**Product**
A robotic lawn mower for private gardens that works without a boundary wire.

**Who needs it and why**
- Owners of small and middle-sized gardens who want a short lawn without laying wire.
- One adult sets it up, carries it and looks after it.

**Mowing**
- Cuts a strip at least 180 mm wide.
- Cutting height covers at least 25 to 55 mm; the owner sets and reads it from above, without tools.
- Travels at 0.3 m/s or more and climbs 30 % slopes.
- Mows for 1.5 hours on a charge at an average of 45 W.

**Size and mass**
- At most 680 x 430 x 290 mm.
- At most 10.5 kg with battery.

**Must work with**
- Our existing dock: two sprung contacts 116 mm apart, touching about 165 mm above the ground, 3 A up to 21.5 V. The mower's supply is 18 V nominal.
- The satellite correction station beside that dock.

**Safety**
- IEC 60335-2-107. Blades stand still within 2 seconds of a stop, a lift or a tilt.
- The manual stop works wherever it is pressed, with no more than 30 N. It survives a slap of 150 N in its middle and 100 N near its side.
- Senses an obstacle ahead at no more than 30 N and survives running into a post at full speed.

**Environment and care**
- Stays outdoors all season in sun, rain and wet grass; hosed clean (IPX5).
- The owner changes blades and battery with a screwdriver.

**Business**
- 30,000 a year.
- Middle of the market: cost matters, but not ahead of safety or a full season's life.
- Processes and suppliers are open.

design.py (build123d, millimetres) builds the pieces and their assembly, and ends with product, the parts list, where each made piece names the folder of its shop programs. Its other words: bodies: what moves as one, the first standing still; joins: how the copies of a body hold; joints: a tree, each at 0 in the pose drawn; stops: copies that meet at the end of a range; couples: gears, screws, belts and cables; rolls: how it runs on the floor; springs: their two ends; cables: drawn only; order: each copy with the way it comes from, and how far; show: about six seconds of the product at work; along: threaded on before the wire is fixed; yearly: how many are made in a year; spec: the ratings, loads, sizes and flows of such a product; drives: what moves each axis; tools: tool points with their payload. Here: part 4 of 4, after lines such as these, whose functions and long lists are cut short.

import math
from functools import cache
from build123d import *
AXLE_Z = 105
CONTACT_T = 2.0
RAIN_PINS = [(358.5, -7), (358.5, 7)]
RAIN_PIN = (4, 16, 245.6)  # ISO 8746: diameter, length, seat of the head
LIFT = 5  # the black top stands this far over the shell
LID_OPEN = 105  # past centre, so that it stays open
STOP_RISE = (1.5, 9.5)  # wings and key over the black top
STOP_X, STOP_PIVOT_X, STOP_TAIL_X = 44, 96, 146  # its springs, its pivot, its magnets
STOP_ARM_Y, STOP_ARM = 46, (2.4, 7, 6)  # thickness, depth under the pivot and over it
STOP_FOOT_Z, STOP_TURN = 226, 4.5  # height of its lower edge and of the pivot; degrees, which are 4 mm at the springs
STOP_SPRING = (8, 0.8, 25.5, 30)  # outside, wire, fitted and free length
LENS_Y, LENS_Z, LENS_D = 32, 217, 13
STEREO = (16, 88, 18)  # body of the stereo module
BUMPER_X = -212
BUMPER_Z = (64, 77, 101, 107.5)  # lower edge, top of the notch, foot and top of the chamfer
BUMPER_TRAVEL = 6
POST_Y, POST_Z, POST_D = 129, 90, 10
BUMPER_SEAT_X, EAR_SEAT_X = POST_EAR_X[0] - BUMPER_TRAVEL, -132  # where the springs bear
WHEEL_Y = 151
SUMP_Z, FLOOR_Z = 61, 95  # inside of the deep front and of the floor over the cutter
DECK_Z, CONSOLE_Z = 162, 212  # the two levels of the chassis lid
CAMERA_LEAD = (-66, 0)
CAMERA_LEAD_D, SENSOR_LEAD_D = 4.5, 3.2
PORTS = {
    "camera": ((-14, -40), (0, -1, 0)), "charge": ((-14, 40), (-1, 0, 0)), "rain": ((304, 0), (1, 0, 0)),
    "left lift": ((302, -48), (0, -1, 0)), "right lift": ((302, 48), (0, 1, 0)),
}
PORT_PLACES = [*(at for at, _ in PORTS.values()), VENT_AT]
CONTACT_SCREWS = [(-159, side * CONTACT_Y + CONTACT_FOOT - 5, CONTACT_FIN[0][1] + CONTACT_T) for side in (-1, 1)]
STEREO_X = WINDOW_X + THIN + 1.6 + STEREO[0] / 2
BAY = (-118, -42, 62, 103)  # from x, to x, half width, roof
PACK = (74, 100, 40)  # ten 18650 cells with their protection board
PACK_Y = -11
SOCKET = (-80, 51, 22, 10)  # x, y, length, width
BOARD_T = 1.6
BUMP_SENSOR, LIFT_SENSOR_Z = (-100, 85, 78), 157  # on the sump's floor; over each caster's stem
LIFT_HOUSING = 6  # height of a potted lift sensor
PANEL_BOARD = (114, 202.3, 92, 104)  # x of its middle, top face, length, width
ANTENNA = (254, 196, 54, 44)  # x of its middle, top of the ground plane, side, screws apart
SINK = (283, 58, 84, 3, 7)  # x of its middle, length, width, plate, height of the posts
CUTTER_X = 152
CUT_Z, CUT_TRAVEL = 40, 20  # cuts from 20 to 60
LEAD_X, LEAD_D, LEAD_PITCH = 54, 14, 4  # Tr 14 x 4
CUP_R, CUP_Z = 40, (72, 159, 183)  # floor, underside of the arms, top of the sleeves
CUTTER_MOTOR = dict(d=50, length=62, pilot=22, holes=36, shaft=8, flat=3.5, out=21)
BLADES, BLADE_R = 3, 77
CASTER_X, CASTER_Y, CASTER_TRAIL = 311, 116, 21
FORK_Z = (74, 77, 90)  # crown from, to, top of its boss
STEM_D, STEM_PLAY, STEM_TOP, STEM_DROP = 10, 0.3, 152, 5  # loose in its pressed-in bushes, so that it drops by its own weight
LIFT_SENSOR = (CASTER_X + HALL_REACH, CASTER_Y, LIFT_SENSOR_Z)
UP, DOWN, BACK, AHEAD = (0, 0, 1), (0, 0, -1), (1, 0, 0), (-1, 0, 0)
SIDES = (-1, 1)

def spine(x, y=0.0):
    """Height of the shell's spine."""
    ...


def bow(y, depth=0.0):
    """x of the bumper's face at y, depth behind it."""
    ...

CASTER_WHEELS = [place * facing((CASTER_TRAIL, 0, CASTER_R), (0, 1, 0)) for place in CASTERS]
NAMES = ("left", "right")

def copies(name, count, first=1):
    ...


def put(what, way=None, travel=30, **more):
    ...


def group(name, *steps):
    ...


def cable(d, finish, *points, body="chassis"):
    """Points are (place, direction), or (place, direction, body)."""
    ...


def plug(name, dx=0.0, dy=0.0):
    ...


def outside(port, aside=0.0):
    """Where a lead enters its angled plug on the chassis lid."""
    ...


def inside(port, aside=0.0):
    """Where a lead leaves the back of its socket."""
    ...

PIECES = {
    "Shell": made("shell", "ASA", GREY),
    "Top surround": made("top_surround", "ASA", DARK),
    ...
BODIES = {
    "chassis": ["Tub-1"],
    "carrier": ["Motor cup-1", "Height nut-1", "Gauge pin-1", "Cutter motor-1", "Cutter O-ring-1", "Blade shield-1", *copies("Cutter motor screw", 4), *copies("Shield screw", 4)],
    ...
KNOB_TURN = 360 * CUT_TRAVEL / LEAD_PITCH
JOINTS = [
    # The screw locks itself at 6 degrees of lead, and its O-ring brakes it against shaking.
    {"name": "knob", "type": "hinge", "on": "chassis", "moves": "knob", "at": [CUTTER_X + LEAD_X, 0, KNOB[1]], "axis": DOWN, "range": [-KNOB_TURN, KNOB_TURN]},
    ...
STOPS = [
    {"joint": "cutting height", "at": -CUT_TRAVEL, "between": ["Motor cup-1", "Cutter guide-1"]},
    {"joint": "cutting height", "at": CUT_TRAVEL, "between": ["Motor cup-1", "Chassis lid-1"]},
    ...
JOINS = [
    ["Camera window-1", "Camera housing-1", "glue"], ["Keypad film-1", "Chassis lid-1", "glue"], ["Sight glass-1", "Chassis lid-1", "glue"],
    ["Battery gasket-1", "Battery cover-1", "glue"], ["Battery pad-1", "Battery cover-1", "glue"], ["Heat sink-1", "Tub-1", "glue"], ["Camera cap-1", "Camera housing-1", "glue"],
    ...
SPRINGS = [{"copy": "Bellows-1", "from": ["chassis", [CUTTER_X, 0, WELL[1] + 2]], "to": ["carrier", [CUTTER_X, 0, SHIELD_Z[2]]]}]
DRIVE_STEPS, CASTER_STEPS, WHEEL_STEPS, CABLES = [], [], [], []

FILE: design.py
for n, (name, side) in enumerate(zip(NAMES, SIDES), 1):
    out, inward = (0, side, 0), (0, -side, 0)
    inner_rings, outer_rings = ([f"{end} bearing {ring} ring-{n}" for end in ("Gearbox", "Wheel")] for ring in ("inner", "outer"))
    BODIES[f"{name} wheel"] = [f"{piece}-{n}" for piece in ("Axle", "Gearmotor shaft", "Drive pin", "Wheel hub", "Wheel rim", "Tyre", "Wheel trim", "Wheel cover", "Wheel washer", "Wheel nut")] + inner_rings
    BODIES[f"{name} caster"] = [f"{piece}-{n}" for piece in ("Caster stem", "Caster fork", "Caster axle", "Axle clip", "Stem clip", "Lift magnet")]
    BODIES[f"{name} caster wheel"] = [f"Caster wheel-{n}", f"Caster tyre-{n}"]
    JOINTS += [
        {"name": f"{name} wheel", "type": "hinge", "on": "chassis", "moves": f"{name} wheel", "at": [0, side * WHEEL_Y, AXLE_Z], "axis": [0, -1, 0]},
        {"name": f"{name} caster", "type": "turn-slide", "on": "chassis", "moves": f"{name} caster", "at": [CASTER_X, side * CASTER_Y, FORK_Z[2]], "axis": DOWN, "range": {"slide": [0, STEM_DROP]}, "lifted": True},
        {"name": f"{name} caster wheel", "type": "hinge", "on": f"{name} caster", "moves": f"{name} caster wheel", "at": list(CASTER_WHEELS[n - 1].position), "axis": [0, -1, 0]},
    ]
    STOPS += [
        {"joint": f"{name} caster.slide", "at": 0, "between": [f"Caster fork-{n}", f"Lower bush-{n}"]},
        {"joint": f"{name} caster.slide", "at": STEM_DROP, "between": [f"Stem clip-{n}", f"Upper bush-{n}"]},
    ]
    JOINS += [[f"{a}-{n}", f"{b}-{n}", how] for a, b, how in (
        ("Wheel rim", "Wheel hub", "overmould"), ("Tyre", "Wheel rim", "overmould"), ("Wheel cover", "Wheel rim", "snap"), ("Lip seal", "Motor mount", "press"), ("Caster tyre", "Caster wheel", "overmould"),
        ("Caster stem", "Caster fork", "press"), ("Axle clip", "Caster axle", "snap"), ("Drive pin", "Gearmotor shaft", "press"), ("Lift magnet", "Caster stem", "glue"), ("Stem clip", "Caster stem", "snap"))]
    # The bushes stay in behind fork and clip, and the rods between guide and chassis lid, even where their fit is slack.
    JOINS += [[f"{a}-{n}", f"{b}-1", how] for a, b, how in (
        ("Lower bush", "Tub", "press"), ("Upper bush", "Tub", "press"), ("Guide rod", "Cutter guide", "press"), ("Rain pin", "Shell", "press"),
        ("Lid magnet", "Top lid", "glue"), ("Catch magnet", "Chassis lid", "glue"), ("Stop magnet", "Stop button", "glue"))]  # the stop magnets with their south poles down
    JOINS += [[ring, f"Axle-{n}", "press"] for ring in inner_rings] + [[outer_rings[1], f"Motor mount-{n}", "press"]]
    SPRINGS += [
        {"copy": f"Bumper spring-{n}", "from": ["bumper", [BUMPER_SEAT_X, side * POST_Y, POST_Z]], "to": ["chassis", [EAR_SEAT_X, side * POST_Y, POST_Z]]},
        {"copy": f"Stop spring-{n}", "from": ["chassis", [STOP_X, side * STOP_ARM_Y, CONSOLE_Z]], "to": ["stop button", [STOP_X, side * STOP_ARM_Y, CONSOLE_Z + STOP_SPRING[2]]]},
    ]
    DRIVE_STEPS += [
        group(f"{name} axle", put(f"Axle-{n}"), put([inner_rings[0], outer_rings[0]], inward, 20)),
        group(f"{name} gearmotor", put([f"Gearmotor-{n}", f"Gearmotor shaft-{n}"]), put(f"Drive pin-{n}", UP, 20)),
        # The 6901 is pressed in by its outer ring, and its inner ring is backed through the nose while the axle goes in. The seal follows over a sleeve.
        group(f"{name} drive", put(f"Motor mount-{n}"), put([inner_rings[1], outer_rings[1]], inward, 45), put(f"@{name} axle", inward, 80), put(f"Lip seal-{n}", out, 40),
              put(f"Mount O-ring-{n}", inward, 25), put(f"Wave washer-{n}", inward, 15), put(f"@{name} gearmotor", inward, 30),
              put(copies("Screw seal", 4, 4 * n - 3), out, 60), put(copies("Gearbox screw", 4, 4 * n - 3), out, 60)),
        put(f"@{name} drive", out, 170),
        put(copies("Mount screw", 4, 4 * n - 3), out, 60),
    ]
    CASTER_STEPS += [
        group(f"{name} caster wheel", put(f"Caster wheel-{n}"), put(f"Caster tyre-{n}", in_place="poured")),
        group(f"{name} caster", put(f"Caster fork-{n}"), put(f"Caster stem-{n}", UP), put(f"Lift magnet-{n}", UP, 10), put(f"@{name} caster wheel", DOWN, 60), put(f"Caster axle-{n}", out, 45), put(f"Axle clip-{n}", DOWN, 15)),
        put(f"@{name} caster", DOWN, 110),
        put(f"Stem clip-{n}", AHEAD, 16),
    ]
    WHEEL_STEPS += [
        group(f"{name} wheel", put(f"Wheel hub-{n}"), put(f"Wheel rim-{n}", out, 40), put(f"Tyre-{n}", in_place="poured")),
        put(f"@{name} wheel", out, 50), put(f"Wheel washer-{n}", out), put(f"Wheel nut-{n}", out), put(f"Wheel trim-{n}", out), put(f"Wheel cover-{n}", out, 40),
    ]
    CABLES += [
        cable(4, "black rubber", ((20.6, side * 24, AXLE_Z - 3), BACK), ((36, side * 42, 106), out), ((24, side * 80, 118), (-0.6, side, 0.6)), ((4, side * 91, 138), (-0.5, 0, 1)), ((-12, side * 77, 154.5), (-0.3, -side, 0)), plug(f"{name} drive")),
        cable(3, "grey rubber", ((20.2, side * 24, AXLE_Z + 4), BACK), ((38, side * 42, 114), out), ((36, side * 76, 121), (-0.3, side, 0.3)), ((24, side * 88, 138), (-0.4, 0, 1)), ((16, side * 75, 153), (-0.2, -side, 0)), plug(f"{name} halls")),
        cable(SENSOR_LEAD_D, "white rubber", ((BUMP_SENSOR[0], side * BUMP_SENSOR[1], BUMP_SENSOR[2] + BOARD_T + 5), UP), ((-110, side * 84, 132), (0, -0.2 * side, 1)), ((-114, side * 58, 152), inward), plug(f"{name} bump")),
        cable(SENSOR_LEAD_D, "black rubber", ((LIFT_SENSOR[0] + 15, side * CASTER_Y, LIFT_SENSOR_Z + LIFT_HOUSING / 2), BACK), ((362, side * 104, 163), (0, -side, 0.3)), ((348, side * 93, 172), (-1, 0, 0.3)),
              ((316, side * 93, 177), AHEAD), outside(f"{name} lift")),
        cable(SENSOR_LEAD_D, "white rubber", inside(f"{name} lift"), ((290, side * 62, 122), (-0.6, side * 0.5, -0.5)), ((250, side * 80, 110), AHEAD), ((190, side * 88, 132), (-1, 0, 0.2)), ((140, side * 93, 134), AHEAD),
              ((66, side * 82, 152), (-1, -0.6 * side, 0.1)), plug(f"{name} lift")),
        cable(1.4, "blue rubber", ((*RAIN_PINS[n - 1], RAIN_PIN[2] - RAIN_PIN[1]), DOWN), ((358, side * 44, 204), (0, side, -0.5)), ((354, side * 66, 180), DOWN), ((352, side * 30, 164), inward), outside("rain", side * 1.5)),
        cable(1.4, "blue rubber", inside("rain", side), ((270, -50 + side, 138), (-1, -0.8, 0)), ((160, -84 + side, 142), AHEAD), ((88, -56 + side, 152), (-1, 1, 0)), plug("rain", dy=side)),
    ]
    start = CONTACT_SCREWS[n - 1]
    colour, middle = ("black rubber", "red rubber")[n - 1], PORTS["charge"][0][1]
    CABLES += [
        cable(2.2, colour, ((start[0], start[1] + 8, start[2] - CONTACT_T - 1.6), (0, 1, 0)), ((-151, start[1] + 19, 150), (0.7, 0, 0.7)), ((-139, side * 14 + start[1] / 2 + 11, 164), (0.6, -0.7 * side, 0.4)),
              ((-116, start[1] / 2 + 8, 168), BACK), ((-88, middle + side * 28, 167), (1, 0.5, 0)), outside("charge", side * 1.5)),
        cable(2.2, colour, inside("charge", side * 2), ((-25, middle - 4 + side * 2, 145.5), (-1, -0.6, 0)), ((-42, 8, 152 + side * 1.3), (-0.2, -1, 0)), ((-48, -30, 152 + side * 1.3), (-0.3, -1, 0)),
              ((-68, -48, 152 + side * 1.3), AHEAD), ((-86, -28, 152 + side * 1.3), (0, 1, 0)), ((-96, side * 2 - 1, 154), (-1, 0.3, 0)), plug("charge", dy=side * 2)),
    ]

# Supply and drives:
#   VBAT   18 V (15 to 21) from the pack, 15 A fuse, through the battery connector to the main board.
#   CHARGE 3 A, then a steady 21.5 V, from the dock's charger, through the two contacts, a 5 A fuse, the charge switch and a diode to VBAT.
#   LOGIC  1 A, by two diodes: from VBAT through the main switch, and straight from CHARGE, so that the dock wakes a mower whose pack has cut out.
#          The power key closes the main switch and the controller holds it. Switched off, only leakage flows, some microamps.
#   VMOT   VBAT behind the safety switch, 13.5 A peak, read back by the controller. Either of the stop button's two Hall switches opens it through a latch
#          as its magnet leaves, and so does a lost magnet or a broken lead; it stays open until the start key has the controller set the latch anew.
#          Lift, tilt and bumper open it through the controller.
#          Left and right gearmotor (2 A peak each) and cutter motor (9.5 A peak): three half bridges each, a phase lead and a Hall lead.
#          The cutter mows with about 25 W; its Hall lead carries the winding's thermistor, by which the controller slows down from 90 C.
#          All three brake electrically, the wheels on a ramp of 1.5 m/s2 that keeps the tail down on a 30 % slope; there is no holding brake.
#          Two relays short the gearmotors' phases without current; the controller holds them open until the wheels stand.
#          It brings the disc to rest before the mower reverses or turns on the spot, where the bumper feels nothing.
#   5 V    3 A from the step-down converter on LOGIC: vision computer (which feeds the stereo module and the antenna), the motors' Hall sensors.
#   3.3 V  0.3 A: controller and inertial unit; panel and Hall boards behind one fuse, the two lift sensors behind another.
#          Bump, lift and rain leads and the panel lead (stop button, keys) end on its inputs. The buzzer sounds through the closed wall.
# All leads from the chassis lid into the tub have slack to plug them with the lid held 120 mm up.
# The shell's three leads have slack to lift it 100 mm and unplug them; the rain leads end in push-on sockets, which are not drawn
CABLES += [
    cable(4, "black rubber", ((SOCKET[0], PACK_Y + PACK[1] / 2, 76), (0, 1, 0)), ((*SOCKET[:2], BAY[3] - 14), UP)),
    cable(4, "red rubber", ((*SOCKET[:2], BAY[3] + 9), UP), ((SOCKET[0], 64, 125), (0, 1, 0)), ((SOCKET[0], 75, 125.5), (0, 1, 0.1)), ((-81, 88, 140), UP), ((-82, 74, 154.5), (0, -1, 0)), plug("battery")),
    cable(4.5, "black rubber", ((CUTTER_X - 16, -8, CUP_Z[0] + CUTTER_MOTOR["length"] - 1), UP, "carrier"), ((CUTTER_X - 17, -8, 152), UP, "carrier"), ((CUTTER_X - 36, -10, 172), AHEAD, "carrier"), ((78, -13, 176), (-1, 0, -0.8)), plug("cutter")),
    cable(3, "grey rubber", ((CUTTER_X - 16, 8, CUP_Z[0] + CUTTER_MOTOR["length"] - 1), UP, "carrier"), ((CUTTER_X - 17, 8, 152), UP, "carrier"), ((CUTTER_X - 36, 10, 172), AHEAD, "carrier"), ((80, 12, 176), (-1, 0, -0.8)), plug("cutter halls")),
    cable(CAMERA_LEAD_D, "black rubber", ((STEREO_X + STEREO[0] / 2, 0, LENS_Z), BACK), ((*CAMERA_LEAD, 194), DOWN), ((*CAMERA_LEAD, 183), DOWN), ((-70, -17, 166.5), (-0.3, -1, 0)),
          ((-82, -58, 166.5), (0, -1, 0)), ((-56, -86, 170), BACK), ((-32, -85, 175), (1, 0.1, 0.15)), outside("camera")),
    cable(3.5, "black rubber", inside("camera"), ((0, -38, 141), (1, 0.15, 0)), ((30, -34, 150), (1, -0.1, 0.15)),
          ((150, -74, 152), BACK), ((232, -58, 146), (1, 0.3, -0.2)), ((276, -46, 136), (1, 0.5, -0.1)), ((284, -26, 134), (-0.4, 1, 0)), ((268, -19, 130), (-1, 0, -0.5)), ((SINK[0] - 25, -20, FLOOR_Z + SINK[4] + 7), DOWN)),
    cable(4, "grey rubber", ((SINK[0] - 25, 0, FLOOR_Z + SINK[4] + 7), UP), ((240, 38, 140), (-0.8, 1, 0.2)), ((150, 76, 150), AHEAD), ((84, 46, 160), (-1, -0.8, -0.2)), plug("computer")),
    cable(2, "black rubber", ((ANTENNA[0], 0, ANTENNA[1] - BOARD_T - 3), DOWN), ((242, -30, 178), (0, -1, -0.1)), ((256, -56, 174), BACK), ((272, -30, 170), (0, 1, -0.1)), ((272, 34, 166), (0, 1, -0.1)),
          ((258, 54, 160), (-1, 0, -0.3)), ((250, 34, 152), (0.3, -1, -0.3)), ((SINK[0] - 9, 17, FLOOR_Z + SINK[4] + 4), DOWN)),
    cable(3.5, "grey rubber", ((PANEL_BOARD[0] - PANEL_BOARD[2] / 2, 0, PANEL_BOARD[1] + 2), AHEAD), ((48, -16, 200), (0, -1, -0.2)), ((46, -42, 194), (-0.3, -1, -0.2)), ((32, -54, 190), AHEAD), ((20, -38, 187), (0, 1, -0.1)),
          ((20, 36, 182), (0, 1, -0.1)), ((33, 52, 179), BACK), ((46, 39, 174), (0, -1, -0.6)), plug("panel")),
]

ORDER = [
    put("Tub-1"),
    put(copies("Lower bush", 2), DOWN), put(copies("Upper bush", 2), UP), put("Battery connector-1", DOWN, 60),
    put("Rear skirt-1", DOWN, 90), put(copies("Skirt screw", 6), UP),
    group("bumper", put("Bumper-1"), *(put(copies(name, 2), BACK) for name in ("Bumper magnet", "Magnet washer", "Magnet screw")), put(copies("Bumper spring", 2), BACK, 45)),
    put("@bumper", AHEAD, 50), put(copies("Bumper washer", 2), BACK, 10), put(copies("Bumper screw", 2), BACK, 25),
    *DRIVE_STEPS,
    *CASTER_STEPS,
    put("Bellows-1", UP, 70),
    group("guide", put("Cutter guide-1"), put(copies("Guide rod", 2), UP)),
    put("@guide", UP, 40), put(copies("Guide screw", 4), UP),
    group("carrier", put("Motor cup-1"), put("Height nut-1", DOWN), put("Gauge pin-1", UP), put("Cutter O-ring-1", UP, 100), put(["Cutter motor-1", "Cutter rotor-1"], UP, 120), put(copies("Cutter motor screw", 4), DOWN), put("Height screw-1", UP, 60),
          put("Disc hub-1", DOWN), put("Hub screw-1", DOWN), put("Hub set screw-1", BACK, 15)),
    put("@carrier", UP, 160),
    put("Heat sink-1", UP, 70), put("Thermal pad-1", UP, 60), put("Vision computer-1", UP, 60), put(copies("Computer screw", 4), UP, 60),
    put(copies("Hall board", 2), UP, 80), put(copies("Hall board screw", 4), UP, 80),
    put("Main board-1", UP), put(copies("Main board screw", 6), UP),
    put("Perimeter seal-1", UP, 80),
    group("panel", put("Panel board-1"), put("Display-1", UP, 10)),
    group("chassis lid", put("Chassis lid-1"), put("Sight glass-1", UP, 15), put(copies("Catch magnet", 2), UP, 10), put("Keypad film-1", UP, 10),
          put(copies("Port O-ring", len(PORT_PLACES)), UP, 15), put([*copies("Lead socket", len(PORTS)), "Breather vent-1"], UP, 15), put(copies("Port nut", len(PORT_PLACES)), DOWN, 20),
          put("@panel", DOWN, 70), put(copies("Panel screw", 4), DOWN, 70), put("RTK antenna-1", DOWN, 70), put(copies("Antenna screw", 4), DOWN, 70)),
    put("@chassis lid", UP, 100), put(copies("Chassis screw", 16), UP),
    put(copies("Lift sensor", 2), UP), put(copies("Lift sensor screw", 4), UP),
    put("Knob O-ring-1", UP, 20), put("Height knob-1", UP, 20), put("Knob screw-1", UP, 20),
    put(copies("Stop spring", 2), UP),
    group("stop button", put("Stop button-1"), put(copies("Stop magnet", 2), UP)), put("@stop button", UP), put(copies("Keeper washer", 2), UP), put(copies("Keeper screw", 2), UP),
    group("top lid", put("Top lid-1"), put(copies("Lid magnet", 2), DOWN, 10)), put("@top lid", UP),
    group("camera cap", put("Camera cap-1"), put("Stereo module-1", DOWN, 50), put(copies("Module screw", 2), DOWN, 50)),
    group("camera housing", put("Camera housing-1"), put("Camera window-1", AHEAD, 20), put("Camera grommet-1", UP, 55), put("Camera vent-1", UP, 55)),
    group("top", put("Top surround-1"), put("@camera housing", UP, 50), put("@camera cap", path=[[3.2, 0, 0], [0, 0, 60]]), put(copies("Camera screw", 4), DOWN)),
    group("shell", put("Shell-1"), put(copies("Rain pin", 2), UP, 20), put(copies("Charging contact", 2), DOWN, 70), put(copies("Ring terminal", 2), DOWN, 40), put(copies("Contact screw", 2), DOWN, 40), put("@top", UP, 50), put(copies("Surround screw", 6), DOWN, 140)),
    put(copies("Lead plug", len(PORTS)), UP, 15), put("@shell", UP, 170), put(copies("Shell screw", 6), DOWN, 200),
    *WHEEL_STEPS,
    put("Blade shield-1", DOWN, 70), put(copies("Shield screw", 4), DOWN, 50),
    group("disc", put("Cutting disc-1"), put(copies("Blade insert", BLADES), UP, 15)),
    put("@disc", DOWN, 40), put(copies("Disc screw", 3), DOWN), put(copies("Blade", BLADES), DOWN), put(copies("Blade screw", BLADES), DOWN),
    put("Battery pack-1", DOWN, 70),
    group("battery cover", put("Battery cover-1"), put("Battery gasket-1", UP, 15), put("Battery pad-1", UP, 15)),
    put("@battery cover", DOWN), put(copies("Battery cover screw", 4), DOWN),
]

product = {
    "name": "Robotic lawn mower",
    "yearly": 30000,
    "pieces": PIECES,
    "bodies": BODIES,
    "joins": JOINS,
    "joints": JOINTS,
    "stops": STOPS,
    "couples": [{"follows": "cutting height", "drive": "knob", "ratio": LEAD_PITCH / 360, "between": ["Height nut-1", "Height screw-1"]}],
    "springs": SPRINGS,
    "drives": [
        *({"joint": f"{name} wheel", "by": [f"Gearmotor-{n}", f"Gearmotor shaft-{n}"], "rated": 2.5, "peak": 5, "speed": 210} for n, name in enumerate(NAMES, 1)),
        {"joint": "disc", "by": ["Cutter motor-1", "Cutter rotor-1"], "rated": 0.2, "peak": 0.45, "speed": 18000},
    ],
    "tools": [{"on": "Cutting disc-1", "at": [CUTTER_X, 0, CUT_Z], "payload_kg": 0}],
    "rolls": {"along": AHEAD, "wheels": [[f"{name} {wheel}", f"{tyre}-{n}"] for wheel, tyre in (("wheel", "Tyre"), ("caster wheel", "Caster tyre")) for n, name in enumerate(NAMES, 1)]},
    "cables": CABLES,
    "order": ORDER,
    "show": [
        {"move": {"lid": LID_OPEN}, "seconds": 0.8},
        {"move": {"knob": -KNOB_TURN / 2}, "seconds": 1.0},
        {"move": {"lid": 0}, "seconds": 0.6},
        {"move": {"roll": 700, "disc": 3600}, "seconds": 2.4, "steady": True},
        {"move": {"bumper": BUMPER_TRAVEL}, "seconds": 0.2},
        {"move": {"roll": 450, "bumper": 0, "left caster.turn": 180, "right caster.turn": -180}, "seconds": 1.2},
        {"move": {"stop button": STOP_TURN}, "seconds": 0.3},
        {"move": {"stop button": 0}, "seconds": 0.3},
    ],
    "spec": {
        # leads and the boards' parts add 0.35 kg to what is drawn here
        "size": [None, 390, 260], "grams": 9500, "volts": 18, "watts": 45, "run_hours": 1.5,
        "ip": 45,  # IPX5
        # a slap on the stop button and on its wing, a post met at full speed by the nose (0.6 J into 16 N a mm) and in line with a guide, fingers on the knob, a stalled wheel
        "loads": [
            {"on": "Stop button-1", "newtons": 150, "way": DOWN, "at": [STOP_X, 0, spine(STOP_X) + LIFT + STOP_RISE[1]]},
            {"on": "Stop button-1", "newtons": 100, "way": DOWN, "at": [STOP_X, 55, spine(STOP_X, 55) + LIFT + STOP_RISE[0]]},
            {"on": "Bumper-1", "newtons": 140, "way": BACK, "at": [BUMPER_X, 0, BUMPER_Z[2]]},
            {"on": "Bumper-1", "newtons": 320, "way": BACK, "at": [bow(POST_Y), POST_Y, POST_Z]},
            {"joint": "knob", "newton_metres": 1}, {"joint": "left wheel", "newton_metres": 5},
        ],
    },
}
